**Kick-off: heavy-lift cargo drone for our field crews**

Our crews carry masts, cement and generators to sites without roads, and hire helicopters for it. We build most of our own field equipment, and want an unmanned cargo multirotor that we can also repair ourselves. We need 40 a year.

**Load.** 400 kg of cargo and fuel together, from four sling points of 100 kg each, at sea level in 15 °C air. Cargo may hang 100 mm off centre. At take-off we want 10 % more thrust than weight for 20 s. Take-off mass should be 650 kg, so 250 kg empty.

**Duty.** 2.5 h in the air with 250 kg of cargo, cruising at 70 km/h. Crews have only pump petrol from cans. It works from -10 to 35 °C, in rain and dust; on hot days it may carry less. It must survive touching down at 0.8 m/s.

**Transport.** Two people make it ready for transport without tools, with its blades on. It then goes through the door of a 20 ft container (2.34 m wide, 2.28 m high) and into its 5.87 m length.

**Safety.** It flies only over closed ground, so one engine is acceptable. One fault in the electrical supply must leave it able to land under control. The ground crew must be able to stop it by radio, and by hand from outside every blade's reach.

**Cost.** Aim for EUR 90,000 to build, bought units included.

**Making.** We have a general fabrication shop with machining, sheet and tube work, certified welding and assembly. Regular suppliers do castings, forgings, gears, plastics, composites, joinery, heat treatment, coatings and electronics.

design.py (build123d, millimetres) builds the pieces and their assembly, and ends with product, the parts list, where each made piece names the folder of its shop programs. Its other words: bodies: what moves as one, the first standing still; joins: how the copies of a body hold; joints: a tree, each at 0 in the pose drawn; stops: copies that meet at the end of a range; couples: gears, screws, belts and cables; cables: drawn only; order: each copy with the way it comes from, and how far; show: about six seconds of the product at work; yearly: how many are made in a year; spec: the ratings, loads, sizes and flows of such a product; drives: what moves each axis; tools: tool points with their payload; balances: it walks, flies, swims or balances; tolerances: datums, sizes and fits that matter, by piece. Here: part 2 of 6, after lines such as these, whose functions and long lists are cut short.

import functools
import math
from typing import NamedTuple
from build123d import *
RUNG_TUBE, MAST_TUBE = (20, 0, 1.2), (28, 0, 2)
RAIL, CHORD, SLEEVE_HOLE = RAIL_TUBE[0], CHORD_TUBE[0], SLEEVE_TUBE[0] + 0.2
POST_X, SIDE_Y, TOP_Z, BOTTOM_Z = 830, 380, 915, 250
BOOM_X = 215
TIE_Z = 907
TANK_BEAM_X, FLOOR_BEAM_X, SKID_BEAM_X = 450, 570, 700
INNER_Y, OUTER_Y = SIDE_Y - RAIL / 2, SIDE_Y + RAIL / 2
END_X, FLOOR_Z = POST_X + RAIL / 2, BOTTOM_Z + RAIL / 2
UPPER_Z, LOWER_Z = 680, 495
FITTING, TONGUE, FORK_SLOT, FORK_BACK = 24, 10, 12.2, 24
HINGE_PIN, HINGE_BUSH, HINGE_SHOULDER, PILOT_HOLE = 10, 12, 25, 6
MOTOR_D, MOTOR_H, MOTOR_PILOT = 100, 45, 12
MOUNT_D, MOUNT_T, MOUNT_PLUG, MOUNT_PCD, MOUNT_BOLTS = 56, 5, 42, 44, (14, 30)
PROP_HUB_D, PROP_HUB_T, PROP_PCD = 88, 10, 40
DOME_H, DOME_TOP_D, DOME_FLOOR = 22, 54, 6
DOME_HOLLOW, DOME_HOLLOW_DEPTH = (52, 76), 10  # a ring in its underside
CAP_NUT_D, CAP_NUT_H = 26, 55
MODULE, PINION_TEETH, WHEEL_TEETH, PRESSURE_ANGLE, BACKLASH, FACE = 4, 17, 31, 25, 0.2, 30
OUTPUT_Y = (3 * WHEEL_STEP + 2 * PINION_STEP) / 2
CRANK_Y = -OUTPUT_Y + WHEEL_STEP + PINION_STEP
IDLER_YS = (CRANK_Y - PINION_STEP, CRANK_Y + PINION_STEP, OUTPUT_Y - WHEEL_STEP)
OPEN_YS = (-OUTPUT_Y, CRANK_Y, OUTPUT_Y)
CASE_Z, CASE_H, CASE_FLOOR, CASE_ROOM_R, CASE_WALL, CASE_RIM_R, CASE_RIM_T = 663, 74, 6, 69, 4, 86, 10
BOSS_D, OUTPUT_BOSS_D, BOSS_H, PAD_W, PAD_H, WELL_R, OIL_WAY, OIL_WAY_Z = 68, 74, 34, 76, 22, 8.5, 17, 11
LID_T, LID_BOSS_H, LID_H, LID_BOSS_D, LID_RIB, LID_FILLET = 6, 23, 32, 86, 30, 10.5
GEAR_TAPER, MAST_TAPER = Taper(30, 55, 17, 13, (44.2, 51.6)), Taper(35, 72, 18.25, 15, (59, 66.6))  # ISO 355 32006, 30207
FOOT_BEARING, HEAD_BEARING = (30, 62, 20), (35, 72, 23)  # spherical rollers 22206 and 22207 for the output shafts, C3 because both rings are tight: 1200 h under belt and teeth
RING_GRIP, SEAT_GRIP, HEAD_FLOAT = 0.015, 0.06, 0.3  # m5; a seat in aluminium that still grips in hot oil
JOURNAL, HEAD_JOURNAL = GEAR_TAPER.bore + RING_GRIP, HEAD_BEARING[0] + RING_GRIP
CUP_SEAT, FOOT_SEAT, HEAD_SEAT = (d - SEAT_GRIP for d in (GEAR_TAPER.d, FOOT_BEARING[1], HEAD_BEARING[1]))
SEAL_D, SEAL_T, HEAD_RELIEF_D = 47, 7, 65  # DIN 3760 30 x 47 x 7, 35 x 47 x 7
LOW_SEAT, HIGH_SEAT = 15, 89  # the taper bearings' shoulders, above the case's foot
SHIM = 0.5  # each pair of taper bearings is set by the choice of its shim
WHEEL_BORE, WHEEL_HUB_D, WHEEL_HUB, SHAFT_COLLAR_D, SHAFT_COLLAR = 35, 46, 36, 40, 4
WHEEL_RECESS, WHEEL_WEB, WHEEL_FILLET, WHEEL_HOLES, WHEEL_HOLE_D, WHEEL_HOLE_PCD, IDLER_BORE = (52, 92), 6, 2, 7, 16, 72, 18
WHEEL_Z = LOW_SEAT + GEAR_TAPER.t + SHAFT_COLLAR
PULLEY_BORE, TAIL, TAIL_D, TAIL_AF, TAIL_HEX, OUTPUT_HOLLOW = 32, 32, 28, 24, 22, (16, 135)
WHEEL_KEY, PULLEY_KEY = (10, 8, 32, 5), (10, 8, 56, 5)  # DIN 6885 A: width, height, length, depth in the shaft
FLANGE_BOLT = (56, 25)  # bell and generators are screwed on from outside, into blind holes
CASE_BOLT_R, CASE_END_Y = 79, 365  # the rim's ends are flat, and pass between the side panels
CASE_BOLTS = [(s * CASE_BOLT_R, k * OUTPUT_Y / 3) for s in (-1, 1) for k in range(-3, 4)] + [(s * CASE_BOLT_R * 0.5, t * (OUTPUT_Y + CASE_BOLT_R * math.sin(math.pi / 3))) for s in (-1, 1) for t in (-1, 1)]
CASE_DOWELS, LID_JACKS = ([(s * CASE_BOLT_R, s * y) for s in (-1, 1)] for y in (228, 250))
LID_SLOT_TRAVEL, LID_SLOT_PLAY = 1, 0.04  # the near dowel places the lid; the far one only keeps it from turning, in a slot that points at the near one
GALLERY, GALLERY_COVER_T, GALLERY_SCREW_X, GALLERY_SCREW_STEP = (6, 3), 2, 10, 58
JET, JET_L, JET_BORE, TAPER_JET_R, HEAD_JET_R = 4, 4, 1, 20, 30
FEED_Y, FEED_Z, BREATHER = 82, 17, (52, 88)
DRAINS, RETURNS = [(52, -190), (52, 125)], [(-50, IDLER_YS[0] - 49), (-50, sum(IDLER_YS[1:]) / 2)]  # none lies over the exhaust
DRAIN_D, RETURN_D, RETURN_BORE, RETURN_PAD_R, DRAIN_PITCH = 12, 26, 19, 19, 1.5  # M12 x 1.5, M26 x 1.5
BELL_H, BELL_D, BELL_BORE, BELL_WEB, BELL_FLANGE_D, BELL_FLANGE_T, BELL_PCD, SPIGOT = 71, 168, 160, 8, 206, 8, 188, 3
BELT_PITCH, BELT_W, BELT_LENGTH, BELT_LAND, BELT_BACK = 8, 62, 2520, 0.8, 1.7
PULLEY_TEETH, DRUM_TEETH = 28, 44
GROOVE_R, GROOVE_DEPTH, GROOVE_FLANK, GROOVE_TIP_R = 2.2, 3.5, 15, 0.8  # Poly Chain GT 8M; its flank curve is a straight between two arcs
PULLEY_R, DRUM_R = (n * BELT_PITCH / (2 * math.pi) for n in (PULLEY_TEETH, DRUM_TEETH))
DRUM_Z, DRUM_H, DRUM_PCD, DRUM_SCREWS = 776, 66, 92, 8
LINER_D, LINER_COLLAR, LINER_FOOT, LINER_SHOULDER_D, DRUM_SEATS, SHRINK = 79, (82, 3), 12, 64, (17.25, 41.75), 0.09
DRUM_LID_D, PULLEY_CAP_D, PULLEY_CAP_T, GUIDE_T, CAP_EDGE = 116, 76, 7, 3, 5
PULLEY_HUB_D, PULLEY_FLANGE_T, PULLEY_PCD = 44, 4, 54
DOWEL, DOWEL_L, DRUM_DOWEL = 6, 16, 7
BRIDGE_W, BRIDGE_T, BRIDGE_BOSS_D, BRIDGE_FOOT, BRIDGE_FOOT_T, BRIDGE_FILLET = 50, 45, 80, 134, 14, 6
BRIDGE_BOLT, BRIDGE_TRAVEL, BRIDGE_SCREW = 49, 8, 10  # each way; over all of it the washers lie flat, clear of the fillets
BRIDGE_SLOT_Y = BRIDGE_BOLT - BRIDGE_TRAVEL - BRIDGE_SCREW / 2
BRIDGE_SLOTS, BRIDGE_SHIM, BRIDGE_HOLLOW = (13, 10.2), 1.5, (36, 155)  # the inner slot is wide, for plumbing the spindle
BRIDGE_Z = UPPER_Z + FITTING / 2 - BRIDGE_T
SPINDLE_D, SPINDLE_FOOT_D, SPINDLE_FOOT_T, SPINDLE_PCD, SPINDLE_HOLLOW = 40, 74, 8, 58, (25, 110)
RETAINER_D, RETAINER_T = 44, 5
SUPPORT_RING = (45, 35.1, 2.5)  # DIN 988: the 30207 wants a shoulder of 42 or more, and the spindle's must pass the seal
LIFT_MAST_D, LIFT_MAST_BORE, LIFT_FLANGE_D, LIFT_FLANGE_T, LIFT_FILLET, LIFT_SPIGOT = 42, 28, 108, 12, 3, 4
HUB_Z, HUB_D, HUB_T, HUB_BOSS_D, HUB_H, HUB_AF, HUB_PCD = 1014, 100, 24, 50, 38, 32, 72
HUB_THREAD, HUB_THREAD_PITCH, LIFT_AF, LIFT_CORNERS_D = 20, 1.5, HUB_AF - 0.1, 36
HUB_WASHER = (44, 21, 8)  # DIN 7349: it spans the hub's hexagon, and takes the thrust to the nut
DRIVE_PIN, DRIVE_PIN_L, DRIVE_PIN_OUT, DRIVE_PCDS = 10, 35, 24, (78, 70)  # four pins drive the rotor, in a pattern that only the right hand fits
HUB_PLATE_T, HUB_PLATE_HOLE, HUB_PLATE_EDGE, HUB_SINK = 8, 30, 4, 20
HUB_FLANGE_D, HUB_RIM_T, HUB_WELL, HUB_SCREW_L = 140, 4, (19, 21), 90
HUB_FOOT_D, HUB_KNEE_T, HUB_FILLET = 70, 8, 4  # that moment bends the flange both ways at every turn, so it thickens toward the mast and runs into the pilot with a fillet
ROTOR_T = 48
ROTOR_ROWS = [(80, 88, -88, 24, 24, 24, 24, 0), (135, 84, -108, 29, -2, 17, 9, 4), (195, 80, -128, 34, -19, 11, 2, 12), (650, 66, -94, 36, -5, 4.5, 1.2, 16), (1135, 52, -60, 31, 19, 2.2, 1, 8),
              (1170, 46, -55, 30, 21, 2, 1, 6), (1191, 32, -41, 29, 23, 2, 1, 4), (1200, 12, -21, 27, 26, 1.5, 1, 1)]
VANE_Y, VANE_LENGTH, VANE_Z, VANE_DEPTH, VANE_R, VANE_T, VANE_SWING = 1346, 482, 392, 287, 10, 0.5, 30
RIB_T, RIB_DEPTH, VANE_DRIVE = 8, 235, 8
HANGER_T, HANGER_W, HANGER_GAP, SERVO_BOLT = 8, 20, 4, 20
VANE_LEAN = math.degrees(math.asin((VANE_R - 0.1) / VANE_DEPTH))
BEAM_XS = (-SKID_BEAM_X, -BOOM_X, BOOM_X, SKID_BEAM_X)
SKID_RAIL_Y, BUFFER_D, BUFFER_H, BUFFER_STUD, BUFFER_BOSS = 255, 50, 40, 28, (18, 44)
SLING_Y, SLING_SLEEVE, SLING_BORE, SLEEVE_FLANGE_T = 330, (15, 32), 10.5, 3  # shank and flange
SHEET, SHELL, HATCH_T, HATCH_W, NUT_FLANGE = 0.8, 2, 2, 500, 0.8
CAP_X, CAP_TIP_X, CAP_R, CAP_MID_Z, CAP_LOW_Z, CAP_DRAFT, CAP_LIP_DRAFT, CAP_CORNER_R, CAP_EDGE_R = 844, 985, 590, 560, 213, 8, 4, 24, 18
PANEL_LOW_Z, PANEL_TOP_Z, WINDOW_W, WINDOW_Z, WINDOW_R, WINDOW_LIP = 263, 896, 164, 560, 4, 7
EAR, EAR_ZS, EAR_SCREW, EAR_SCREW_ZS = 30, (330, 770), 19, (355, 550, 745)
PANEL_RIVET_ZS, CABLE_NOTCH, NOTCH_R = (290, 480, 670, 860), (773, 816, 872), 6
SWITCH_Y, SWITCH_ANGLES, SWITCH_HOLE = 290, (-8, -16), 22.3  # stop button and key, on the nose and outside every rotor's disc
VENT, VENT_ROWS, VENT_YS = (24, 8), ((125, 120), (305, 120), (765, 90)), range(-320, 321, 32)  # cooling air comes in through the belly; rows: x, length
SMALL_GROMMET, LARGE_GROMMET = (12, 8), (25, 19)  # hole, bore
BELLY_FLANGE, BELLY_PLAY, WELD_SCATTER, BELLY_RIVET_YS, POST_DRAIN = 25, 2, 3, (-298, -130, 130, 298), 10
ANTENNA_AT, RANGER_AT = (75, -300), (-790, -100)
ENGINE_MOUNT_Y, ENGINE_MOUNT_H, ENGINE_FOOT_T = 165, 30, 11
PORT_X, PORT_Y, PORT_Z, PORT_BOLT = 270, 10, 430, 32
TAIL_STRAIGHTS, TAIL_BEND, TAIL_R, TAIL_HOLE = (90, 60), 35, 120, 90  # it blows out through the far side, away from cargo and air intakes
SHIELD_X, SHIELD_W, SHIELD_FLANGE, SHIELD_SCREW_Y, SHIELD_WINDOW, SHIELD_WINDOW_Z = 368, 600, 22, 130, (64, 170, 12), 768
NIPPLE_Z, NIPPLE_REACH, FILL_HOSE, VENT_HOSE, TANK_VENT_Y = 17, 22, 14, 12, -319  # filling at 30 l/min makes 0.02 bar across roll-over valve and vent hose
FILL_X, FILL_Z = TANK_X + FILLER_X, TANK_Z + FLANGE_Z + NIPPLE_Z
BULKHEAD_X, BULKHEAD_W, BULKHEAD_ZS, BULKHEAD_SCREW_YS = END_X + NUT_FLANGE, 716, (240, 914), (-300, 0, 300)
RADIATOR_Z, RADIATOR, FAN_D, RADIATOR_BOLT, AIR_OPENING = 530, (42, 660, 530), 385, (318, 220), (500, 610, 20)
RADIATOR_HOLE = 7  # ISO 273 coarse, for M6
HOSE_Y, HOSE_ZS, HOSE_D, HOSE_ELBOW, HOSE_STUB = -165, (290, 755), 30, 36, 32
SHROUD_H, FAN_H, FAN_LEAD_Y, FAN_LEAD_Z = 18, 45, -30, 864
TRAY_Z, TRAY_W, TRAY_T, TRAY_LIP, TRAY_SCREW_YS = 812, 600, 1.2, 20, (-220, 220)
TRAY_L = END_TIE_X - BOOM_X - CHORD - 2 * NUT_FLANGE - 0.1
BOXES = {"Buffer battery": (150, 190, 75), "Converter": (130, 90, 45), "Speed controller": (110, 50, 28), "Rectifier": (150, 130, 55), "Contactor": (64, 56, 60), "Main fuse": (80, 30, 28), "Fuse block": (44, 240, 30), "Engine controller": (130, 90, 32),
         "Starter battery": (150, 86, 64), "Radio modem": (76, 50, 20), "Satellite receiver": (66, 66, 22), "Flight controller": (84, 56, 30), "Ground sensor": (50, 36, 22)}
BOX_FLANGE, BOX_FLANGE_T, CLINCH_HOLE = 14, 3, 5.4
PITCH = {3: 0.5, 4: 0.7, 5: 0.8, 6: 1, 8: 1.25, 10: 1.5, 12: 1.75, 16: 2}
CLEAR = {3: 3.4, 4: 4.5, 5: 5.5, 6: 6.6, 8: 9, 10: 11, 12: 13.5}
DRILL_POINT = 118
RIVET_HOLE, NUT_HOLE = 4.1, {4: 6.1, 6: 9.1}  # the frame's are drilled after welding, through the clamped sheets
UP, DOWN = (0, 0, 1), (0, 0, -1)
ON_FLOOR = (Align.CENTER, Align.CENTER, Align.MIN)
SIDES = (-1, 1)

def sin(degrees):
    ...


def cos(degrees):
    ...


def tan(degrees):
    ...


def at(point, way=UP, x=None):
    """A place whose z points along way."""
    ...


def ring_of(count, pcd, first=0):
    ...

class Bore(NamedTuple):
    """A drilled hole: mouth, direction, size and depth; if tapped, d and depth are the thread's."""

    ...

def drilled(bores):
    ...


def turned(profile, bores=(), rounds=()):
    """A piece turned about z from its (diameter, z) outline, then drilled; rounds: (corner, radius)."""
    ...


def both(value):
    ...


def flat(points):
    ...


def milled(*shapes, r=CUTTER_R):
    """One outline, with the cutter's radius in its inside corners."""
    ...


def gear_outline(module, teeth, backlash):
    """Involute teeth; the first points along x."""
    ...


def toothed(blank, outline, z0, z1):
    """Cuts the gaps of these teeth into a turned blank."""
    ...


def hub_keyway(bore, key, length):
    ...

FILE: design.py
def keyed(profile, seats, bores=()):
    """A turned shaft with keyways toward +x: (key, seat diameter, z of its middle)."""
    with BuildPart() as shaft:
        add(turned(profile, bores))
        for key, d, z in seats:
            with BuildSketch(Plane.YZ.offset(d / 2 - key[3])) as slot:
                with Locations((0, z)):
                    SlotOverall(key[2], key[0], rotation=90)
            extrude(slot.sketch, key[3] + 1, mode=Mode.SUBTRACT)
    return shaft.part


def with_hexagon(blank, across, z0, z1):
    """Mills a hexagon on a shaft."""
    with BuildPart() as shaft:
        add(blank)
        with BuildSketch(Plane.XY.offset(z0)) as waste:
            Circle(across)
            RegularPolygon(across / 2, 6, major_radius=False, mode=Mode.SUBTRACT)
        extrude(waste.sketch, z1 - z0, mode=Mode.SUBTRACT)
    return shaft.part


# Shafts have z = 0 at the foot of the case.
COLLAR_Z, HUB_TOP_Z = LOW_SEAT + GEAR_TAPER.t, HIGH_SEAT - GEAR_TAPER.t
FOOT_Z, PULLEY_Z = WHEEL_Z - FOOT_BEARING[2], DRUM_Z - CASE_Z
WHEEL_SEAT, PULLEY_SEAT = WHEEL_BORE + 0.04, PULLEY_BORE + 0.03  # press fits
WHEEL_TIP_D, PINION_TIP_D = MODULE * (WHEEL_TEETH + 2), MODULE * (PINION_TEETH + 2)
RIM_Z = (WHEEL_HUB - FACE) / 2
SHAFT_TAIL = [(0, -TAIL), (TAIL_D - 2, -TAIL), (TAIL_D, 1 - TAIL), (TAIL_D, -2), (JOURNAL, 0)]
SHAFT_END = [(JOURNAL, HIGH_SEAT - 2), (GEAR_TAPER.bore - 2, HIGH_SEAT - 1)]
IDLER_PROFILE = [(IDLER_BORE, LOW_SEAT + 1), (GEAR_TAPER.bore - 2, LOW_SEAT + 1), (JOURNAL, LOW_SEAT + 2), (JOURNAL, COLLAR_Z), (SHAFT_COLLAR_D, COLLAR_Z), (SHAFT_COLLAR_D, WHEEL_Z), (WHEEL_SEAT, WHEEL_Z),
                 (WHEEL_SEAT, HUB_TOP_Z - 1), (WHEEL_SEAT - 1, HUB_TOP_Z - 0.5), (JOURNAL, HUB_TOP_Z - 0.5), *SHAFT_END, (IDLER_BORE, HIGH_SEAT - 1)]
OUTPUT_END, OUTPUT_COLLAR_D = PULLEY_Z + DRUM_H - 1, 42
OUTPUT_PROFILE = [*SHAFT_TAIL, (JOURNAL, WHEEL_Z), (WHEEL_SEAT - 1, WHEEL_Z), (WHEEL_SEAT, WHEEL_Z + 0.5), (WHEEL_SEAT, HUB_TOP_Z), (OUTPUT_COLLAR_D, HUB_TOP_Z), (OUTPUT_COLLAR_D, CASE_H), (HEAD_JOURNAL, CASE_H),
                  (HEAD_JOURNAL, PULLEY_Z - PULLEY_FLANGE_T), (PULLEY_SEAT, PULLEY_Z - PULLEY_FLANGE_T), (PULLEY_SEAT, OUTPUT_END - 1), (PULLEY_BORE - 2, OUTPUT_END), (0, OUTPUT_END)]
OUTPUT_BORES = [Bore((0, 0, OUTPUT_END), DOWN, 10, 22, tap=True), Bore((0, 0, -TAIL), UP, *OUTPUT_HOLLOW)]
WHEEL_SEATS = [(WHEEL_KEY, WHEEL_BORE, WHEEL_Z + WHEEL_HUB / 2 - 0.5)]
OUTPUT_SEATS = [*WHEEL_SEATS, (PULLEY_KEY, PULLEY_BORE, PULLEY_Z + DRUM_H / 2)]
PINION_FACE = (WHEEL_Z + RIM_Z - 1, WHEEL_Z + RIM_Z + FACE + 1)
PINION_PROFILE = [*SHAFT_TAIL, (JOURNAL, COLLAR_Z), (SHAFT_COLLAR_D, COLLAR_Z), (SHAFT_COLLAR_D, PINION_FACE[0] - 1), (SHAFT_COLLAR_D + 2, PINION_FACE[0]), (PINION_TIP_D, PINION_FACE[0]),
                  (PINION_TIP_D, PINION_FACE[1]), (SHAFT_COLLAR_D + 2, PINION_FACE[1]), (SHAFT_COLLAR_D, PINION_FACE[1] + 0.6), (SHAFT_COLLAR_D, HUB_TOP_Z), (JOURNAL, HUB_TOP_Z), *SHAFT_END, (0, HIGH_SEAT - 1)]
WHEEL_PROFILE = [(WHEEL_BORE + 1, 0), (WHEEL_HUB_D, 0), (WHEEL_HUB_D, RIM_Z - 1), (WHEEL_HUB_D + 2, RIM_Z), (WHEEL_TIP_D, RIM_Z), (WHEEL_TIP_D, RIM_Z + FACE), (WHEEL_HUB_D + 2, RIM_Z + FACE), (WHEEL_HUB_D, RIM_Z + FACE + 1), (WHEEL_HUB_D, WHEEL_HUB),
                 (WHEEL_BORE + 1, WHEEL_HUB), (WHEEL_BORE, WHEEL_HUB - 0.5), (WHEEL_BORE, 0.5)]
WEB_Z = (WHEEL_HUB + WHEEL_WEB) / 2
WHEEL_BORES = [Bore((x, y, WEB_Z), DOWN, WHEEL_HOLE_D, WHEEL_WEB) for x, y in ring_of(WHEEL_HOLES, WHEEL_HOLE_PCD, 180)]


def make_gear_wheel():
    floor = [(d, WEB_Z) for d in WHEEL_RECESS]
    recess = turned([*floor, *[(d, WHEEL_HUB) for d in WHEEL_RECESS[::-1]]], rounds=[(corner, WHEEL_FILLET) for corner in floor])
    with BuildPart() as wheel:
        add(toothed(turned(WHEEL_PROFILE), gear_outline(MODULE, WHEEL_TEETH, BACKLASH), RIM_Z, RIM_Z + FACE))
        add([recess, recess.mirror(Plane.XY.offset(WHEEL_HUB / 2)), hub_keyway(WHEEL_BORE, WHEEL_KEY, WHEEL_HUB), *drilled(WHEEL_BORES)], mode=Mode.SUBTRACT)
    return wheel.part


def make_pinion_shaft():
    return with_hexagon(toothed(turned(PINION_PROFILE), gear_outline(MODULE, PINION_TEETH, BACKLASH), *PINION_FACE), TAIL_AF, -TAIL, TAIL_HEX - TAIL)


def make_idler_shaft():
    return keyed(IDLER_PROFILE, WHEEL_SEATS)


def make_output_shaft():
    return with_hexagon(keyed(OUTPUT_PROFILE, OUTPUT_SEATS, OUTPUT_BORES), TAIL_AF, -TAIL, TAIL_HEX - TAIL)


def stadium(r):
    with BuildSketch() as outline:
        SlotCenterToCenter(2 * OUTPUT_Y, 2 * r, rotation=90)
    return outline.sketch


def case_rim():
    with BuildSketch() as outline:
        add(stadium(CASE_RIM_R))
        Rectangle(3 * CASE_RIM_R, 2 * CASE_END_Y, mode=Mode.INTERSECT)
    return outline.sketch


SHAFT_YS, TAPER_YS = sorted((*IDLER_YS, *OPEN_YS)), sorted((*IDLER_YS, CRANK_Y))
FLANGE_BOLTS, BELL_DOWELS = [(x, y) for x in both(FLANGE_BOLT[0]) for y in both(FLANGE_BOLT[1])], [(x, 0) for x in both(FLANGE_BOLT[0])]
# Oil ways to the lower bearings, from y to y. They lie out of the load's way, and let a puller get under a ring.
OIL_WAYS = [*[(y - PAD_W / 2, y + PAD_W / 2) for y in TAPER_YS], *[(y, y + math.copysign(PAD_W / 2, y)) for y in both(OUTPUT_Y)]]
CASE_BLIND_BORES = [*[Bore((x, y + dy, 0), UP, 8 if y == CRANK_Y else 6, 14, tap=True) for y in OPEN_YS for x, dy in FLANGE_BOLTS], *[Bore((x, CRANK_Y, 0), UP, DOWEL, 11, ream=True) for x, _ in BELL_DOWELS]]
CASE_PORTS = [Bore((x, y, 0), UP, d, depth, tap=True, fine=DRAIN_PITCH) for ports, d, depth in ((DRAINS, DRAIN_D, CASE_FLOOR), (RETURNS, RETURN_D, PAD_H)) for x, y in ports]


def make_gear_case():
    with BuildSketch() as pads:
        with Locations(*[(0, y) for y in OPEN_YS]):
            Rectangle(2 * CASE_RIM_R, PAD_W)
        near, far = (Vector(x + RETURN_PAD_R - CASE_ROOM_R, y) for x, y in RETURNS)
        with Locations(near - Vector(0, PAD_W / 2 - RETURN_PAD_R)):
            RectangleRounded(2 * CASE_ROOM_R, PAD_W, RETURN_PAD_R)
        with Locations(near - Vector(0, PAD_W / 2)):
            Rectangle(2 * CASE_ROOM_R, PAD_W)
        with Locations(far):
            SlotOverall(2 * CASE_ROOM_R, 2 * RETURN_PAD_R)
        add(stadium(CASE_ROOM_R), mode=Mode.INTERSECT)
    wall = stadium(CASE_ROOM_R + CASE_WALL) - stadium(CASE_ROOM_R)
    plinth = milled(wall, pads.sketch, r=WELL_R)
    with BuildPart() as case:
        extrude(stadium(CASE_ROOM_R + CASE_WALL), CASE_H)
        extrude(Pos(0, 0, CASE_H) * case_rim(), -CASE_RIM_T)
        extrude(Pos(0, 0, CASE_FLOOR) * stadium(CASE_ROOM_R), CASE_H, mode=Mode.SUBTRACT)
        extrude(plinth, PAD_H)
        for ys, boss, seat, z in ((TAPER_YS, BOSS_D, CUP_SEAT, LOW_SEAT - SHIM), (both(OUTPUT_Y), OUTPUT_BOSS_D, FOOT_SEAT, FOOT_Z)):
            with Locations(*[(0, y, 0) for y in ys]):
                Cylinder(boss / 2, BOSS_H, align=ON_FLOOR)
            with Locations(*[(0, y, z) for y in ys]):
                Cylinder(seat / 2, BOSS_H, align=ON_FLOOR, mode=Mode.SUBTRACT)
        with BuildSketch(Plane.XY.offset(OIL_WAY_Z)):
            for start, end in OIL_WAYS:
                with Locations((0, (start + end) / 2)):
                    Rectangle(OIL_WAY, abs(end - start))
            with Locations(*[(0, y) for y in IDLER_YS]):
                Circle(SEAL_D / 2)  # room for the cage
        extrude(amount=BOSS_H, mode=Mode.SUBTRACT)
        with Locations(*[(0, y) for y in OPEN_YS]):
            Hole(SEAL_D / 2)
        with Locations(*CASE_BOLTS, *CASE_DOWELS):
            Hole(DOWEL / 2)
        add(drilled(CASE_BLIND_BORES + CASE_PORTS), mode=Mode.SUBTRACT)
    return case.part


LID_SEAT, LID_HEAD_SEAT, GALLERY_Z, GALLERY_Y = HIGH_SEAT - CASE_H, HEAD_BEARING[2] + HEAD_FLOAT, LID_H - GALLERY[1], OUTPUT_Y - HEAD_JET_R
MESH_YS = [a + MODULE * (PINION_TEETH if a == CRANK_Y else WHEEL_TEETH) / 2 for a in SHAFT_YS[:-1]]
# Each jet: y, and the height at which its hole comes out under the lid
JETS = [*[(y, 0) for y in MESH_YS], *[(y + TAPER_JET_R, LID_SEAT + 2) for y in TAPER_YS], *[(y, LID_H - SEAL_T) for y in both(GALLERY_Y)]]
GALLERY_SCREWS = [(x, k * GALLERY_SCREW_STEP) for x in both(GALLERY_SCREW_X) for k in range(-4, 5)]
JET_BORES = [Bore((0, y, GALLERY_Z), DOWN, JET, JET_L, tap=True) for y, _ in JETS]
JET_WAYS = [Bore((0, y, GALLERY_Z), DOWN, JET - PITCH[JET], GALLERY_Z - z) for y, z in JETS]
LID_BLIND_BORES = [*[Bore((x, y, LID_H), DOWN, 4, 8, tap=True) for x, y in GALLERY_SCREWS], Bore((0, FEED_Y, GALLERY_Z), DOWN, 5, GALLERY_Z - FEED_Z), Bore((-LID_RIB / 2, FEED_Y, FEED_Z), (1, 0, 0), DRAIN_D, 14, tap=True, fine=DRAIN_PITCH)]
LID_PORTS = [Bore((*BREATHER, LID_T), DOWN, DRAIN_D, LID_T, tap=True, fine=DRAIN_PITCH), *[Bore((x, y, LID_T), DOWN, 6, LID_T, tap=True) for x, y in LID_JACKS]]
LID_DOWEL, LID_SLOT = map(Vector, CASE_DOWELS)


def make_gear_lid():
    """Its joint faces are sealed with anaerobic flange sealant; two of its screws jack it off in the spare threads"""
    with BuildSketch() as rib:
        Rectangle(LID_RIB, 2 * OUTPUT_Y)
        with Locations(*[(0, y) for y in both(OUTPUT_Y)]):
            Circle(LID_BOSS_D / 2)
    with BuildSketch() as bosses, Locations(*[(0, y) for y in TAPER_YS]):
        Circle(BOSS_D / 2)
    levels = (case_rim(), LID_T), (milled(rib.sketch, bosses.sketch, r=LID_FILLET), LID_BOSS_H), (milled(rib.sketch, r=LID_FILLET), LID_H)
    with BuildPart() as lid:
        for outline, height in levels:
            extrude(outline, height)
        for ys, steps in ((TAPER_YS, ((CUP_SEAT, LID_SEAT), (SEAL_D, LID_SEAT + 2))), (both(OUTPUT_Y), ((HEAD_SEAT, LID_HEAD_SEAT), (HEAD_RELIEF_D, LID_H - SEAL_T), (SEAL_D, LID_H)))):
            with Locations(*[(0, y, 0) for y in ys]):
                for d, depth in steps:
                    Cylinder(d / 2, depth, align=ON_FLOOR, mode=Mode.SUBTRACT)
        with BuildSketch(Plane.XY.offset(GALLERY_Z)):
            SlotCenterToCenter(2 * GALLERY_Y, GALLERY[0], rotation=90)
        extrude(amount=GALLERY[1], mode=Mode.SUBTRACT)
        with Locations(*CASE_BOLTS):
            Hole(CLEAR[6] / 2)
        with Locations(LID_DOWEL):
            Hole(DOWEL / 2)
        with BuildSketch():
            SlotCenterPoint(LID_SLOT, LID_SLOT + (LID_SLOT - LID_DOWEL).normalized() * LID_SLOT_TRAVEL / 2, DOWEL + LID_SLOT_PLAY)
        extrude(amount=LID_T, mode=Mode.SUBTRACT)
        for bores in (JET_WAYS, JET_BORES, LID_BLIND_BORES + LID_PORTS):
            add(drilled(bores), mode=Mode.SUBTRACT)
    return lid.part


def make_gallery_cover():
    with BuildPart() as cover:
        with BuildSketch():
            RectangleRounded(LID_RIB, 2 * (GALLERY_Y + 9), 5)
            with Locations(*GALLERY_SCREWS):
                Circle(CLEAR[4] / 2, mode=Mode.SUBTRACT)
        extrude(amount=GALLERY_COVER_T)
    return cover.part


BELL_HOLE = 38
BELL_PROFILE = [(BELL_BORE + 2, 0), (BELL_FLANGE_D, 0), (BELL_FLANGE_D, BELL_FLANGE_T), (BELL_D, BELL_FLANGE_T), (BELL_D, BELL_H - 2), (BELL_D - 4, BELL_H), (SEAL_D - 0.04, BELL_H),
                (SEAL_D - 0.04, BELL_H + SPIGOT - 0.5), (SEAL_D - 1, BELL_H + SPIGOT), (BELL_HOLE, BELL_H + SPIGOT), (BELL_HOLE, BELL_H - BELL_WEB), (BELL_BORE, BELL_H - BELL_WEB), (BELL_BORE, 1)]

BELL_BORES = [*[Bore((x, y, BELL_FLANGE_T), DOWN, CLEAR[8], BELL_FLANGE_T) for x, y in ring_of(6, BELL_PCD)], *[Bore((x, y, BELL_H), DOWN, CLEAR[8], BELL_WEB) for x, y in FLANGE_BOLTS],
              *[Bore((x, y, BELL_H), DOWN, DOWEL, BELL_WEB, ream=True) for x, y in BELL_DOWELS]]


def make_clutch_bell():
    return turned(BELL_PROFILE, BELL_BORES)


# ---------------------------------------------------------------- belts, masts and lift rotors

PULLEY_D, DRUM_D = 2 * (PULLEY_R - BELT_LAND), 2 * (DRUM_R - BELT_LAND)
PULLEY_PROFILE = [(PULLEY_HUB_D + 2, 0), (PULLEY_D, 0), (PULLEY_D, DRUM_H), (PULLEY_HUB_D + 1, DRUM_H), (PULLEY_HUB_D, DRUM_H - 0.5), (PULLEY_HUB_D, 1)]
PULLEY_HUB_PROFILE = [(PULLEY_BORE + 0.8, -PULLEY_FLANGE_T), (PULLEY_CAP_D, -PULLEY_FLANGE_T), (PULLEY_CAP_D, 0), (PULLEY_HUB_D + SHRINK, 0), (PULLEY_HUB_D + SHRINK, DRUM_H - 1), (PULLEY_HUB_D - 1, DRUM_H),
                      (PULLEY_BORE + 1, DRUM_H), (PULLEY_BORE, DRUM_H - 0.5), (PULLEY_BORE, 0.4 - PULLEY_FLANGE_T)]
PULLEY_DOWELS = ring_of(4, PULLEY_PCD, 45)  # each under a tooth
PULLEY_BORES, PULLEY_HUB_BORES = ([Bore((x, y, z), UP, DOWEL, depth, ream=True) for x, y in PULLEY_DOWELS] for z, depth in ((0, DOWEL_L - 1), (-PULLEY_FLANGE_T, PULLEY_FLANGE_T)))
LINER_SEAT, LINER_COLLAR_Z = MAST_TAPER.d - SEAT_GRIP, DRUM_H - LINER_COLLAR[1]
DRUM_PROFILE = [(LINER_D + 1, 0), (DRUM_D, 0), (DRUM_D, DRUM_H), (LINER_COLLAR[0] + 0.2, DRUM_H), (LINER_COLLAR[0] + 0.2, LINER_COLLAR_Z), (LINER_D + 0.6, LINER_COLLAR_Z), (LINER_D, LINER_COLLAR_Z - 0.3), (LINER_D, 0.5)]
LINER_PROFILE = [(MAST_TAPER.d + 1, -LINER_FOOT), (LINER_D - 1, -LINER_FOOT), (LINER_D + SHRINK, 1 - LINER_FOOT), (LINER_D + SHRINK, LINER_COLLAR_Z), (LINER_COLLAR[0], LINER_COLLAR_Z), (LINER_COLLAR[0], DRUM_H), (MAST_TAPER.d + 1, DRUM_H),
                 (LINER_SEAT, DRUM_H - 0.5), (LINER_SEAT, DRUM_SEATS[1]), (LINER_SHOULDER_D, DRUM_SEATS[1]), (LINER_SHOULDER_D, DRUM_SEATS[0]), (LINER_SEAT, DRUM_SEATS[0]), (LINER_SEAT, 0.5 - LINER_FOOT)]
MAST_SCREWS, DRUM_DOWELS, DRUM_FLANGE_SCREWS = ring_of(DRUM_SCREWS, DRUM_PCD), ring_of(4, DRUM_PCD, 180 / DRUM_SCREWS), ring_of(4, DRUM_PCD, 45)
DRUM_BORES = [*[Bore((x, y, DRUM_H), DOWN, 6, 18, tap=True) for x, y in MAST_SCREWS], *[Bore((x, y, 0), UP, 4, 9, tap=True) for x, y in DRUM_FLANGE_SCREWS],
              *[Bore((x, y, DRUM_H), DOWN, DOWEL, DRUM_DOWEL + 3, ream=True) for x, y in DRUM_DOWELS]]


def grooved(blank, d, teeth):
    """Belt grooves with a round root, flared flanks and rounded tips."""
    with BuildSketch() as groove:
        root = Vector(0, GROOVE_R).rotate(Axis.Z, GROOVE_FLANK)
        mouth = root + Vector(GROOVE_DEPTH, 0).rotate(Axis.Z, GROOVE_FLANK)
        Circle(GROOVE_R)
        Polygon((root.X, -root.Y), (mouth.X, -mouth.Y), *flat([mouth, root]), align=None)
    with BuildSketch() as outline:
        Circle(d / 2)
        with PolarLocations(d / 2 - GROOVE_DEPTH + GROOVE_R, teeth):
            add(groove.sketch, mode=Mode.SUBTRACT)
        fillet([v for v in outline.vertices() if Vector(v).length > d / 2 - 0.01], GROOVE_TIP_R)
    return toothed(blank, outline.sketch, 0, DRUM_H)


def make_drive_pulley():
    return grooved(turned(PULLEY_PROFILE, PULLEY_BORES), PULLEY_D, PULLEY_TEETH)


def make_pulley_hub():
    """Steel, pressed and keyed on its shaft; the toothed rim is shrunk on and pinned. Its flange guides the belt."""
    with BuildPart() as hub:
        add(turned(PULLEY_HUB_PROFILE, PULLEY_HUB_BORES))
        add(Pos(0, 0, -PULLEY_FLANGE_T) * hub_keyway(PULLEY_BORE, PULLEY_KEY, DRUM_H + PULLEY_FLANGE_T), mode=Mode.SUBTRACT)
    return hub.part


def make_rotor_drum():
    return grooved(turned(DRUM_PROFILE, DRUM_BORES), DRUM_D, DRUM_TEETH)


def make_drum_liner():
    """Steel, so that the cups stay tight however warm the drum runs. It is shrunk in, and its collar takes the thrust."""
    return turned(LINER_PROFILE)


def washer(d, hole, thickness, screws=(), screw=8):
    with BuildPart() as disc:
        Cylinder(d / 2, thickness, align=ON_FLOOR)
        Hole(hole / 2)
        if screws:
            with Locations(*screws):
                Hole(CLEAR[screw] / 2)
    return disc.part


PULLEY_CAP_PROFILE, PULLEY_CAP_ROUNDS = [(CLEAR[10], 0), (PULLEY_CAP_D, 0), (PULLEY_CAP_D, PULLEY_CAP_T), (CLEAR[10], PULLEY_CAP_T)], [((PULLEY_CAP_D, PULLEY_CAP_T), CAP_EDGE)]
DRUM_LID_HOLE, DRUM_LID_SKIRT = LIFT_MAST_D + 2 * LIFT_FILLET + 1, LIFT_FLANGE_T - 0.2
DRUM_LID_PROFILE = [(LIFT_FLANGE_D + 0.3, -DRUM_LID_SKIRT), (DRUM_LID_D, -DRUM_LID_SKIRT), (DRUM_LID_D, GUIDE_T), (DRUM_LID_HOLE, GUIDE_T), (DRUM_LID_HOLE, 0), (LIFT_FLANGE_D + 0.3, 0)]
DRUM_LID_ROUNDS, DRUM_LID_BORES = [((DRUM_LID_D, GUIDE_T), CAP_EDGE)], [Bore((x, y, GUIDE_T), DOWN, CLEAR[6], GUIDE_T) for x, y in MAST_SCREWS]


def make_pulley_cap():
    return turned(PULLEY_CAP_PROFILE, rounds=PULLEY_CAP_ROUNDS)


def make_drum_flange():
    """The belt's lower guide."""
    return washer(DRUM_LID_D, LINER_D + 0.6, GUIDE_T, DRUM_FLANGE_SCREWS, 4)


def make_drum_lid():
    """It covers the mast's flange, and its skirt is the belt's upper guide."""
    return turned(DRUM_LID_PROFILE, DRUM_LID_BORES, DRUM_LID_ROUNDS)


def make_bearing_retainer():
    return washer(RETAINER_D, CLEAR[12], RETAINER_T)


BRIDGE_L = 2 * (BOOM_X - BRIDGE_SHIM) - CHORD
BRIDGE_BORES = [*[Bore((x, y, 0), UP, 8, 20, tap=True) for x, y in ring_of(4, SPINDLE_PCD, 45)], *[Bore((s * BRIDGE_L / 2, 0, BRIDGE_T / 2), (-s, 0, 0), *BRIDGE_HOLLOW) for s in SIDES]]


def make_bridge():
    """Spans the boom and holds the spindle; its slotted feet slide along the cheeks to tension the belt."""
    with BuildPart() as bridge:
        with BuildSketch() as plan:
            Rectangle(BRIDGE_L, BRIDGE_W)
            Circle(BRIDGE_BOSS_D / 2)
            with Locations(*[(x, 0) for x in both((BRIDGE_L - BRIDGE_FOOT_T) / 2)]):
                Rectangle(BRIDGE_FOOT_T, BRIDGE_FOOT)
            fillet([v for v in plan.vertices() if abs(abs(v.Y) - BRIDGE_W / 2) < 0.01 and abs(v.X) < BRIDGE_L / 2 - 1], BRIDGE_FILLET)
        extrude(amount=BRIDGE_T)
        Hole(SPINDLE_D / 2)
        add(drilled(BRIDGE_BORES), mode=Mode.SUBTRACT)
        d, depth = BRIDGE_HOLLOW
        with Locations(*[at((s * (BRIDGE_L / 2 - depth), 0, BRIDGE_T / 2), (-s, 0, 0)) for s in SIDES]):
            Cone(d / 2, 0, d / 2 / tan(DRILL_POINT / 2), align=ON_FLOOR, mode=Mode.SUBTRACT)
        for s, slot in zip(SIDES, BRIDGE_SLOTS):
            with Locations(*[(x, s * (BRIDGE_SLOT_Y + BRIDGE_FOOT) / 2, BRIDGE_T / 2) for x in both((BRIDGE_L - BRIDGE_FOOT_T) / 2)]):
                Box(2 * BRIDGE_FOOT_T, BRIDGE_FOOT - BRIDGE_SLOT_Y, slot, mode=Mode.SUBTRACT)
    return bridge.part


def make_bridge_shim():
    """Its gauge is picked to fill the gap that the welded boom leaves, 0 to 3 a side."""
    with BuildPart() as shim:
        with BuildSketch():
            RectangleRounded(BRIDGE_FOOT, BRIDGE_T, 3)
            with Locations(*[(x, 0) for x in both(BRIDGE_BOLT)]):
                Circle(CLEAR[BRIDGE_SCREW] / 2, mode=Mode.SUBTRACT)
        extrude(amount=BRIDGE_SHIM)
    return shim.part


# The spindle has z = 0 at the bridge's underside. The cones bear a standing load, and slide on.
SPINDLE_JOURNAL = MAST_TAPER.bore - 0.01
SPINDLE_SHOULDER, SPINDLE_END = DRUM_Z + DRUM_SEATS[0] - MAST_TAPER.t - SUPPORT_RING[2] - BRIDGE_Z, DRUM_Z + DRUM_SEATS[1] + MAST_TAPER.t - SHIM - BRIDGE_Z
SPINDLE_PROFILE = [(0, -SPINDLE_FOOT_T), (SPINDLE_FOOT_D - 1, -SPINDLE_FOOT_T), (SPINDLE_FOOT_D, 0.5 - SPINDLE_FOOT_T), (SPINDLE_FOOT_D, 0), (SPINDLE_D - 0.02, 0), (SPINDLE_D - 0.02, SPINDLE_SHOULDER - 0.5),
                   (SPINDLE_D - 0.6, SPINDLE_SHOULDER), (SPINDLE_JOURNAL, SPINDLE_SHOULDER), (SPINDLE_JOURNAL, SPINDLE_END - 1), (MAST_TAPER.bore - 2, SPINDLE_END), (0, SPINDLE_END)]
SPINDLE_BORES = [Bore((0, 0, SPINDLE_END), DOWN, 12, 24, tap=True), Bore((0, 0, -SPINDLE_FOOT_T), UP, *SPINDLE_HOLLOW), *[Bore((x, y, -SPINDLE_FOOT_T), UP, CLEAR[8], SPINDLE_FOOT_T) for x, y in ring_of(4, SPINDLE_PCD, 45)]]


def make_spindle():
    return turned(SPINDLE_PROFILE, SPINDLE_BORES)


# The lift mast has z = 0 under its flange.
LIFT_SHOULDER, LIFT_SPIGOT_D = HUB_Z - DRUM_Z - DRUM_H, MAST_TAPER.d - 0.1
LIFT_HEX_END, LIFT_END, LIFT_HOLLOW = LIFT_SHOULDER + HUB_H - 1, LIFT_SHOULDER + HUB_H + HUB_WASHER[2] + 26, LIFT_SHOULDER - 20
LIFT_MAST_PROFILE = [(0, 0), (LINER_SHOULDER_D, 0), (LINER_SHOULDER_D, -LIFT_SPIGOT), (LIFT_SPIGOT_D - 1, -LIFT_SPIGOT), (LIFT_SPIGOT_D, 0.5 - LIFT_SPIGOT), (LIFT_SPIGOT_D, 0), (LIFT_FLANGE_D - 1, 0), (LIFT_FLANGE_D, 0.5),
                     (LIFT_FLANGE_D, LIFT_FLANGE_T), (LIFT_MAST_D, LIFT_FLANGE_T), (LIFT_MAST_D, LIFT_SHOULDER), (LIFT_CORNERS_D, LIFT_SHOULDER), (LIFT_CORNERS_D, LIFT_HEX_END - 1.5), (LIFT_CORNERS_D - 3, LIFT_HEX_END),
                     (HUB_THREAD, LIFT_HEX_END), (HUB_THREAD, LIFT_END - 1.2), (HUB_THREAD - 2.4, LIFT_END), (0, LIFT_END)]
LIFT_MAST_ROUNDS = [((LIFT_MAST_D, LIFT_FLANGE_T), LIFT_FILLET)]
LIFT_RELIEF = (HUB_THREAD - 2.4, LIFT_HEX_END, 3)  # diameter, from, width
LIFT_MAST_BORES = [Bore((0, 0, 0), UP, LIFT_MAST_BORE, LIFT_HOLLOW), *[Bore((x, y, 0), UP, CLEAR[6], LIFT_FLANGE_T) for x, y in MAST_SCREWS],
                   *[Bore((x, y, 0), UP, DOWEL, LIFT_FLANGE_T, ream=True) for x, y in DRUM_DOWELS]]


def make_lift_mast():
    with BuildPart() as mast:
        add(with_hexagon(turned(LIFT_MAST_PROFILE, LIFT_MAST_BORES, LIFT_MAST_ROUNDS), LIFT_AF, LIFT_SHOULDER, LIFT_HEX_END))
        with BuildSketch(Plane.XY.offset(LIFT_RELIEF[1])) as relief:
            Circle(HUB_THREAD)
            Circle(LIFT_RELIEF[0] / 2, mode=Mode.SUBTRACT)
        extrude(relief.sketch, LIFT_RELIEF[2], mode=Mode.SUBTRACT)
    return mast.part


HUB_PROFILE = [(HUB_AF - 0.2, 0), (HUB_FOOT_D, 0), (HUB_D, HUB_T - HUB_KNEE_T), (HUB_FLANGE_D, HUB_T - HUB_RIM_T), (HUB_FLANGE_D, HUB_T), (HUB_BOSS_D - 0.2, HUB_T), (HUB_BOSS_D - 0.2, HUB_H - 1), (HUB_BOSS_D - 2, HUB_H), (HUB_AF - 0.2, HUB_H)]
HUB_ROUNDS = [((HUB_BOSS_D - 0.2, HUB_T), HUB_FILLET)]
DRIVE_PINS = {hand: [*ring_of(2, DRIVE_PCDS[0], 90), *ring_of(2, DRIVE_PCDS[1], 30 * hand)] for hand in SIDES}
HUB_SCREWS, HUB_PINS = ring_of(6, HUB_PCD), DRIVE_PINS[-1] + DRIVE_PINS[1][2:]
HUB_PIN_BORES = [Bore((x, y, HUB_T), DOWN, DRIVE_PIN, DRIVE_PIN_L - DRIVE_PIN_OUT + 1, ream=True) for x, y in HUB_PINS]  # blind, so that the rotor shuts the pins in
HUB_BORES = [*[Bore((x, y, 0), UP, *size) for size in ((CLEAR[8], HUB_T), HUB_WELL) for x, y in HUB_SCREWS], *HUB_PIN_BORES]


def make_rotor_hub():
    with BuildPart() as hub:
        add(turned(HUB_PROFILE, HUB_BORES, HUB_ROUNDS))
        with BuildSketch() as drive:
            RegularPolygon(HUB_AF / 2, 6, major_radius=False)
        extrude(drive.sketch, HUB_H, mode=Mode.SUBTRACT)
    return hub.part


HUB_PLATE_PROFILE = [(HUB_PLATE_HOLE, 0), (HUB_D, 0), (HUB_D, HUB_PLATE_T), (HUB_PLATE_HOLE + 4, HUB_PLATE_T), (HUB_PLATE_HOLE, HUB_PLATE_T - 2)]
HUB_PLATE_ROUNDS, HUB_PLATE_BORES = [((HUB_D, HUB_PLATE_T), HUB_PLATE_EDGE)], [Bore((x, y, HUB_PLATE_T), DOWN, CLEAR[8], HUB_PLATE_T, sink=HUB_SINK) for x, y in HUB_SCREWS]


def make_hub_plate():
    return turned(HUB_PLATE_PROFILE, HUB_PLATE_BORES, HUB_PLATE_ROUNDS)


def airfoil_edges(x, lead, trail, z_lead, z_trail, nose, tail, crown):
    """A blade's section: round nose and tail, a crowned back and a flat face."""
    front, back = lead - min(0.8 * nose, 10), trail + min(0.8 * tail, 10)
    a, b, c, d = Vector(x, front, z_lead + nose), Vector(x, back, z_trail + tail), Vector(x, back, z_trail - tail), Vector(x, front, z_lead - nose)
    crest = [a + (b - a) * share + Vector(0, 0, crown * lift) for share, lift in ((0.15, 1.7), (0.55, 0.9))]
    return [Edge.make_bezier(a, *crest, b), Edge.make_three_point_arc(b, (x, trail, z_trail), c), Edge.make_line(c, d), Edge.make_three_point_arc(d, (x, lead, z_lead), a)]


def blade(rows):
    return Solid.make_loft([Wire(airfoil_edges(*row)) for row in rows], ruled=True)


def pin_holes(hand):
    return [Bore((x, y, 0), UP, DRIVE_PIN + 0.1, DRIVE_PIN_OUT + 1) for x, y in DRIVE_PINS[hand]]


@functools.cache
def make_far_lift_rotor():
    """Turns anticlockwise seen from above."""
    with BuildPart() as rotor:
        half = blade([(0, *ROTOR_ROWS[0][1:]), *ROTOR_ROWS])
        add([half, half.rotate(Axis.Z, 180)])
        with Locations(at((0, 0, 0), DOWN)):
            CounterSinkHole(HUB_BOSS_D / 2, HUB_BOSS_D / 2 + HUB_FILLET, ROTOR_T, 90)  # clears the hub's fillet
        with Locations(*HUB_SCREWS):
            Hole(CLEAR[8] / 2)
        add(drilled(pin_holes(1)), mode=Mode.SUBTRACT)
    return rotor.part


def make_near_lift_rotor():
    with BuildPart() as rotor:
        mirror(make_far_lift_rotor(), Plane.XZ)
    return rotor.part


# ---------------------------------------------------------------- control rotors and vanes

PLUG_D, MOUNT_BOLT_WAYS = MAST_TUBE[0] - 2 * MAST_TUBE[2] - 0.25, ((1, 0), (0, 1))
MOUNT_PROFILE = [(0, -MOUNT_PLUG), (PLUG_D - 2, -MOUNT_PLUG), (PLUG_D, 1 - MOUNT_PLUG), (PLUG_D, 0), (MOUNT_D, 0), (MOUNT_D, MOUNT_T - 0.5), (MOUNT_D - 1, MOUNT_T), (0, MOUNT_T)]
MOUNT_BORES = [*[Bore((x, y, MOUNT_T), DOWN, CLEAR[4], MOUNT_T) for x, y in ring_of(4, MOUNT_PCD, 45)],
               *[Bore((x * PLUG_D / 2, y * PLUG_D / 2, -z), (-x, -y, 0), CLEAR[5], PLUG_D) for (x, y), z in zip(MOUNT_BOLT_WAYS, MOUNT_BOLTS)]]


def make_motor_mount():
    """Bonded into the mast with epoxy, and held by two cross bolts."""
    return turned(MOUNT_PROFILE, MOUNT_BORES)


DOME_ARC = [(PROP_HUB_D, 2), (76, 13), (DOME_TOP_D, DOME_H)]
DOME_SEAT, DOME_WELL, DOME_HOLE, DOME_COUNTERBORE = 10, CAP_NUT_D + 0.5, MOTOR_PILOT + 0.2, 8
DOME_BORES = [Bore((x, y, DOME_H), DOWN, d, depth) for d, depth in ((CLEAR[4], DOME_H), (DOME_COUNTERBORE, DOME_H - DOME_SEAT)) for x, y in ring_of(4, PROP_PCD, 45)]


def make_propeller_dome():
    with BuildPart() as dome:
        with BuildSketch(Plane.XZ):
            with BuildLine():
                arc = ThreePointArc(*[(d / 2, z) for d, z in DOME_ARC])
                Polyline(arc @ 1, (DOME_WELL / 2, DOME_H), (DOME_WELL / 2, DOME_FLOOR), (DOME_HOLE / 2, DOME_FLOOR), (DOME_HOLE / 2, 0), (PROP_HUB_D / 2, 0), arc @ 0)
            make_face()
        revolve(axis=Axis.Z)
        with BuildSketch():
            Circle(DOME_HOLLOW[1] / 2)
            Circle(DOME_HOLLOW[0] / 2, mode=Mode.SUBTRACT)
        extrude(amount=DOME_HOLLOW_DEPTH, mode=Mode.SUBTRACT)
        add(drilled(DOME_BORES), mode=Mode.SUBTRACT)
    return dome.part


CAP_NUT_PROFILE = [(0, 0), (CAP_NUT_D - 1, 0), (CAP_NUT_D, 0.5), (CAP_NUT_D, CAP_NUT_H - 1.5), (CAP_NUT_D - 3, CAP_NUT_H), (0, CAP_NUT_H)]
CAP_NUT_BORES = [Bore((0, 0, 0), UP, 10, 19, tap=True), Bore((0, CAP_NUT_D / 2, 32), (0, -1, 0), 5, CAP_NUT_D)]  # for a tommy bar


def make_cap_nut():
    """Second hold of an upper propeller, whose thrust pulls it off its motor."""
    return turned(CAP_NUT_PROFILE, CAP_NUT_BORES)


def vane_section(r, depth):
    """A wedge with a round nose of radius r at the origin, hanging toward -y; depth is along its flanks."""
    tangent, flank = Vector(r * cos(VANE_LEAN), -r * sin(VANE_LEAN)), Vector(-sin(VANE_LEAN), -cos(VANE_LEAN))
    end = tangent + flank * depth
    with BuildSketch() as section:
        with BuildLine():
            ThreePointArc(tangent, (0, r), (-tangent.X, tangent.Y))
            Polyline(tangent, end, (-end.X, end.Y), (-tangent.X, tangent.Y))
        make_face()
    return section.sketch


VANE_FLANK = VANE_DEPTH * cos(VANE_LEAN)


def make_vane_skin():
    """Its two trailing edges are glued together and deburred."""
    with BuildPart() as skin:
        with BuildSketch():
            add(vane_section(VANE_R + VANE_T, VANE_FLANK))
            add(vane_section(VANE_R, VANE_FLANK + 1), mode=Mode.SUBTRACT)
        extrude(amount=VANE_LENGTH)
    return skin.part


def make_drive_rib():
    with BuildPart() as rib:
        with BuildSketch():
            add(vane_section(VANE_R - 0.05, RIB_DEPTH))
            Rectangle(VANE_DRIVE, VANE_DRIVE, mode=Mode.SUBTRACT)
        extrude(amount=RIB_T)
    return rib.part


def make_pivot_rib():
    with BuildPart() as rib:
        extrude(vane_section(VANE_R - 0.05, RIB_DEPTH), RIB_T)
        Hole(4)
    return rib.part


def hanger(top, holes):
    with BuildPart() as plate:
        with BuildSketch() as outline:
            with Locations((0, top)):
                Rectangle(HANGER_W, top + max(abs(y) for y, _ in holes) + HANGER_W / 2, align=(Align.CENTER, Align.MAX))
            fillet(outline.vertices().group_by(Axis.Y)[0], HANGER_W / 2 - 1)
            for y, d in holes:
                with Locations((0, y)):
                    Circle(d / 2, mode=Mode.SUBTRACT)
        extrude(amount=HANGER_T)
    return plate.part


SERVO_HANGER_HOLES, PIVOT_HANGER_HOLES = [(0, 12), (SERVO_BOLT, CLEAR[4]), (-SERVO_BOLT, CLEAR[4])], [(0, HINGE_PIN + 0.1)]


def make_servo_hanger():
    return hanger(LOWER_Z - FITTING / 2 - VANE_Z, SERVO_HANGER_HOLES)


def make_pivot_hanger():
    return hanger(LOWER_Z - CHORD / 2 - VANE_Z, PIVOT_HANGER_HOLES)


# ---------------------------------------------------------------- sheet


class Strip(NamedTuple):
    """Sheet bent across its length: flat legs along x, and between them bends (angle, inner radius), upward if positive.
    A cut is (segment, how far along it, y, size): legs and bends count in turn from 0, in mm and in degrees; size is a diameter or (length, width, corner radius)."""

    thickness: float
    width: float
    legs: tuple
    bends: tuple = ()
    cuts: tuple = ()

    def along(self, segment, amount):
        """The place on the underside."""
        place = Location()
        for k in range(segment + 1):
            if k % 2 == 0:
                place *= Pos(amount if k == segment else self.legs[k // 2], 0, 0)
            else:
                angle, radius = self.bends[k // 2]
                centre = self.thickness + radius if angle > 0 else -radius
                place *= Pos(0, 0, centre) * Rot(0, -math.copysign(amount if k == segment else angle, angle), 0) * Pos(0, 0, -centre)
        return place

    def laid(self, segment, amount, target):
        """Where the piece lies when that place of it is at target."""
        return target * self.along(segment, amount).inverse()


@functools.cache
def punch(size):
    with BuildPart() as tool:
        with BuildSketch():
            if isinstance(size, tuple):
                RectangleRounded(*size)
            else:
                Circle(size / 2)
        extrude(amount=10, both=True)
    return tool.part


def folded(strip):
    point = lambda segment, amount, z: (p := (strip.along(segment, amount) * Pos(0, 0, z)).position).X * Vector(1, 0) + p.Z * Vector(0, 1)
    with BuildPart() as piece:
        with BuildSketch(Plane.XZ) as profile:
            with BuildLine():
                for z in (0, strip.thickness):
                    for k, leg in enumerate(strip.legs):
                        Line(point(2 * k, 0, z), point(2 * k, leg, z))
                    for k, (angle, _) in enumerate(strip.bends):
                        ThreePointArc(*[point(2 * k + 1, abs(angle) * share, z) for share in (0, 0.5, 1)])
                for end in ((0, 0), (2 * len(strip.bends), strip.legs[-1])):
                    Line(point(*end, 0), point(*end, strip.thickness))
            make_face()
        extrude(profile.sketch, strip.width / 2, both=True)
        if strip.cuts:
            add([strip.along(segment, amount) * Pos(0, y, 0) * punch(size) for segment, amount, y, size in strip.cuts], mode=Mode.SUBTRACT)
    return piece.part


def box_feet(name):
    length, width, _ = BOXES[name]
    return [(x, y) for x in both((length + BOX_FLANGE) / 2) for y in (both(width / 2 - 12) if width > 80 else (0,))]


def feet(boxes):
    return [(x + dx, y + dy) for name, x, y in boxes for dx, dy in box_feet(name)]


BEND_R = 2
PANEL_H, PANEL_Z = PANEL_TOP_Z - PANEL_LOW_Z, (PANEL_TOP_Z + PANEL_LOW_Z) / 2


def side_panel(fittings):
    """Bent up toward the inside of the aircraft, its y up."""
    middle = lambda x, z, size: (2, CAP_X + x, z - PANEL_Z, size)
    notch = lambda x0, x1, z0, z1, r: middle((x0 + x1) / 2, (z0 + z1) / 2, (abs(x1 - x0), z1 - z0, r))
    cuts = [notch(-WINDOW_W / 2, WINDOW_W / 2, WINDOW_Z, PANEL_TOP_Z + 20, WINDOW_R), *[middle(*fitting) for fitting in fittings]]
    for s in SIDES:
        cuts += [notch(s * END_X, s * (END_X + 2 * EAR), z0, z1, 1) for z0, z1 in ((PANEL_LOW_Z - 20, EAR_ZS[0]), (EAR_ZS[1], PANEL_TOP_Z + 20))]
        cuts += [notch(s * CABLE_NOTCH[0], s * CABLE_NOTCH[1], CABLE_NOTCH[2], PANEL_TOP_Z + 20, NOTCH_R)]
        cuts += [middle(s * x, z, RIVET_HOLE) for x in (BOOM_X, POST_X) for z in PANEL_RIVET_ZS]
    cuts += [(*ear, z - PANEL_Z, NUT_HOLE[4]) for ear in EAR_SPOTS for z in EAR_SCREW_ZS]
    return Strip(SHEET, PANEL_H, (EAR, 2 * CAP_X, EAR), ((CAP_DRAFT, BEND_R),) * 2, tuple(cuts))


EAR_SPOTS = ((0, EAR - EAR_SCREW), (4, EAR_SCREW))
NEAR_PANEL, FAR_PANEL = side_panel(()), side_panel([(0, PORT_Z, TAIL_HOLE), *[(x, FILL_Z, SWITCH_HOLE) for x in both(FILL_X)]])

BELLY_HALF = OUTER_Y + BELLY_PLAY - BEND_R
ANTENNA_HOLE, RANGER_HOLE = (ANTENNA_AT[0] + 30, ANTENNA_AT[1]), (RANGER_AT[0], RANGER_AT[1] + 38)
BELLY_GROMMETS, BELLY_HOSES = [ANTENNA_HOLE, RANGER_HOLE], [(x, TANK_VENT_Y) for x in both(FILL_X)]
BELLY_NUTS = [ANTENNA_AT, *feet([("Ground sensor", *RANGER_AT)])]
SHIELD_SCREWS = [(SHIELD_X - SHIELD_FLANGE / 2 - 2, y) for y in both(SHIELD_SCREW_Y)]
BELLY_SCREWS = [(s * x, y) for s in SIDES for x, y in SHIELD_SCREWS]
BELLY_VENTS = [(s * x, y, (VENT[0], length, VENT[1])) for s in SIDES for x, length in VENT_ROWS for y in VENT_YS
               if all(abs(s * x - a) > length / 2 + 15 or abs(y - b) > VENT[0] / 2 + 15 for a, b in BELLY_GROMMETS + BELLY_NUTS + BELLY_SCREWS)]

BELLY_CUTS = [*[(x, y, BUFFER_BOSS[1] + 2 * WELD_SCATTER) for x in both(SKID_BEAM_X) for y in both(SKID_RAIL_Y)], *[(x, y, RIVET_HOLE) for x in BEAM_XS for y in BELLY_RIVET_YS],
              *[(x, y, SLING_SLEEVE[1] + 2 * WELD_SCATTER) for x in both(BOOM_X) for y in both(SLING_Y)], *[(x, CRANK_Y + y, 13 + 2 * WELD_SCATTER) for x in both(BOOM_X) for y in both(ENGINE_MOUNT_Y)], *BELLY_VENTS,
              *[(x, y, POST_DRAIN) for x in both(POST_X) for y in both(SIDE_Y)],
              *[(*spot, size) for spots, size in ((BELLY_GROMMETS, SMALL_GROMMET[0]), (BELLY_HOSES, LARGE_GROMMET[0]), (BELLY_NUTS, NUT_HOLE[4]), (BELLY_SCREWS, CLEAR[4])) for spot in spots]]
BELLY = Strip(SHEET, 2 * END_X, (BELLY_FLANGE - BEND_R - 0.5, 2 * BELLY_HALF, BELLY_FLANGE - BEND_R - 0.5), ((90, BEND_R),) * 2, tuple((2, BELLY_HALF + y, -x, d) for x, y, d in BELLY_CUTS))

BULKHEAD_H = BULKHEAD_ZS[1] - BULKHEAD_ZS[0]
RADIATOR_BOLTS = [(y, z) for y in both(RADIATOR_BOLT[0]) for z in both(RADIATOR_BOLT[1])]
BULKHEAD = Strip(SHEET, BULKHEAD_W, (BULKHEAD_H,), (), tuple((0, z - BULKHEAD_ZS[0], -y, d) for y, z, d in [
    (0, sum(HOSE_ZS) / 2, AIR_OPENING), *[(y, RADIATOR_Z + z, RADIATOR_HOLE) for y, z in RADIATOR_BOLTS], (FAN_LEAD_Y, FAN_LEAD_Z, LARGE_GROMMET[0]),
    *[(y, z, CLEAR[4]) for y in BULKHEAD_SCREW_YS for z in (BOTTOM_Z, TIE_Z)]]))

TRAY_HALF, TRAY_WALL = TRAY_L / 2 - TRAY_T - BEND_R, TIE_Z + 9 - TRAY_Z - TRAY_T - BEND_R
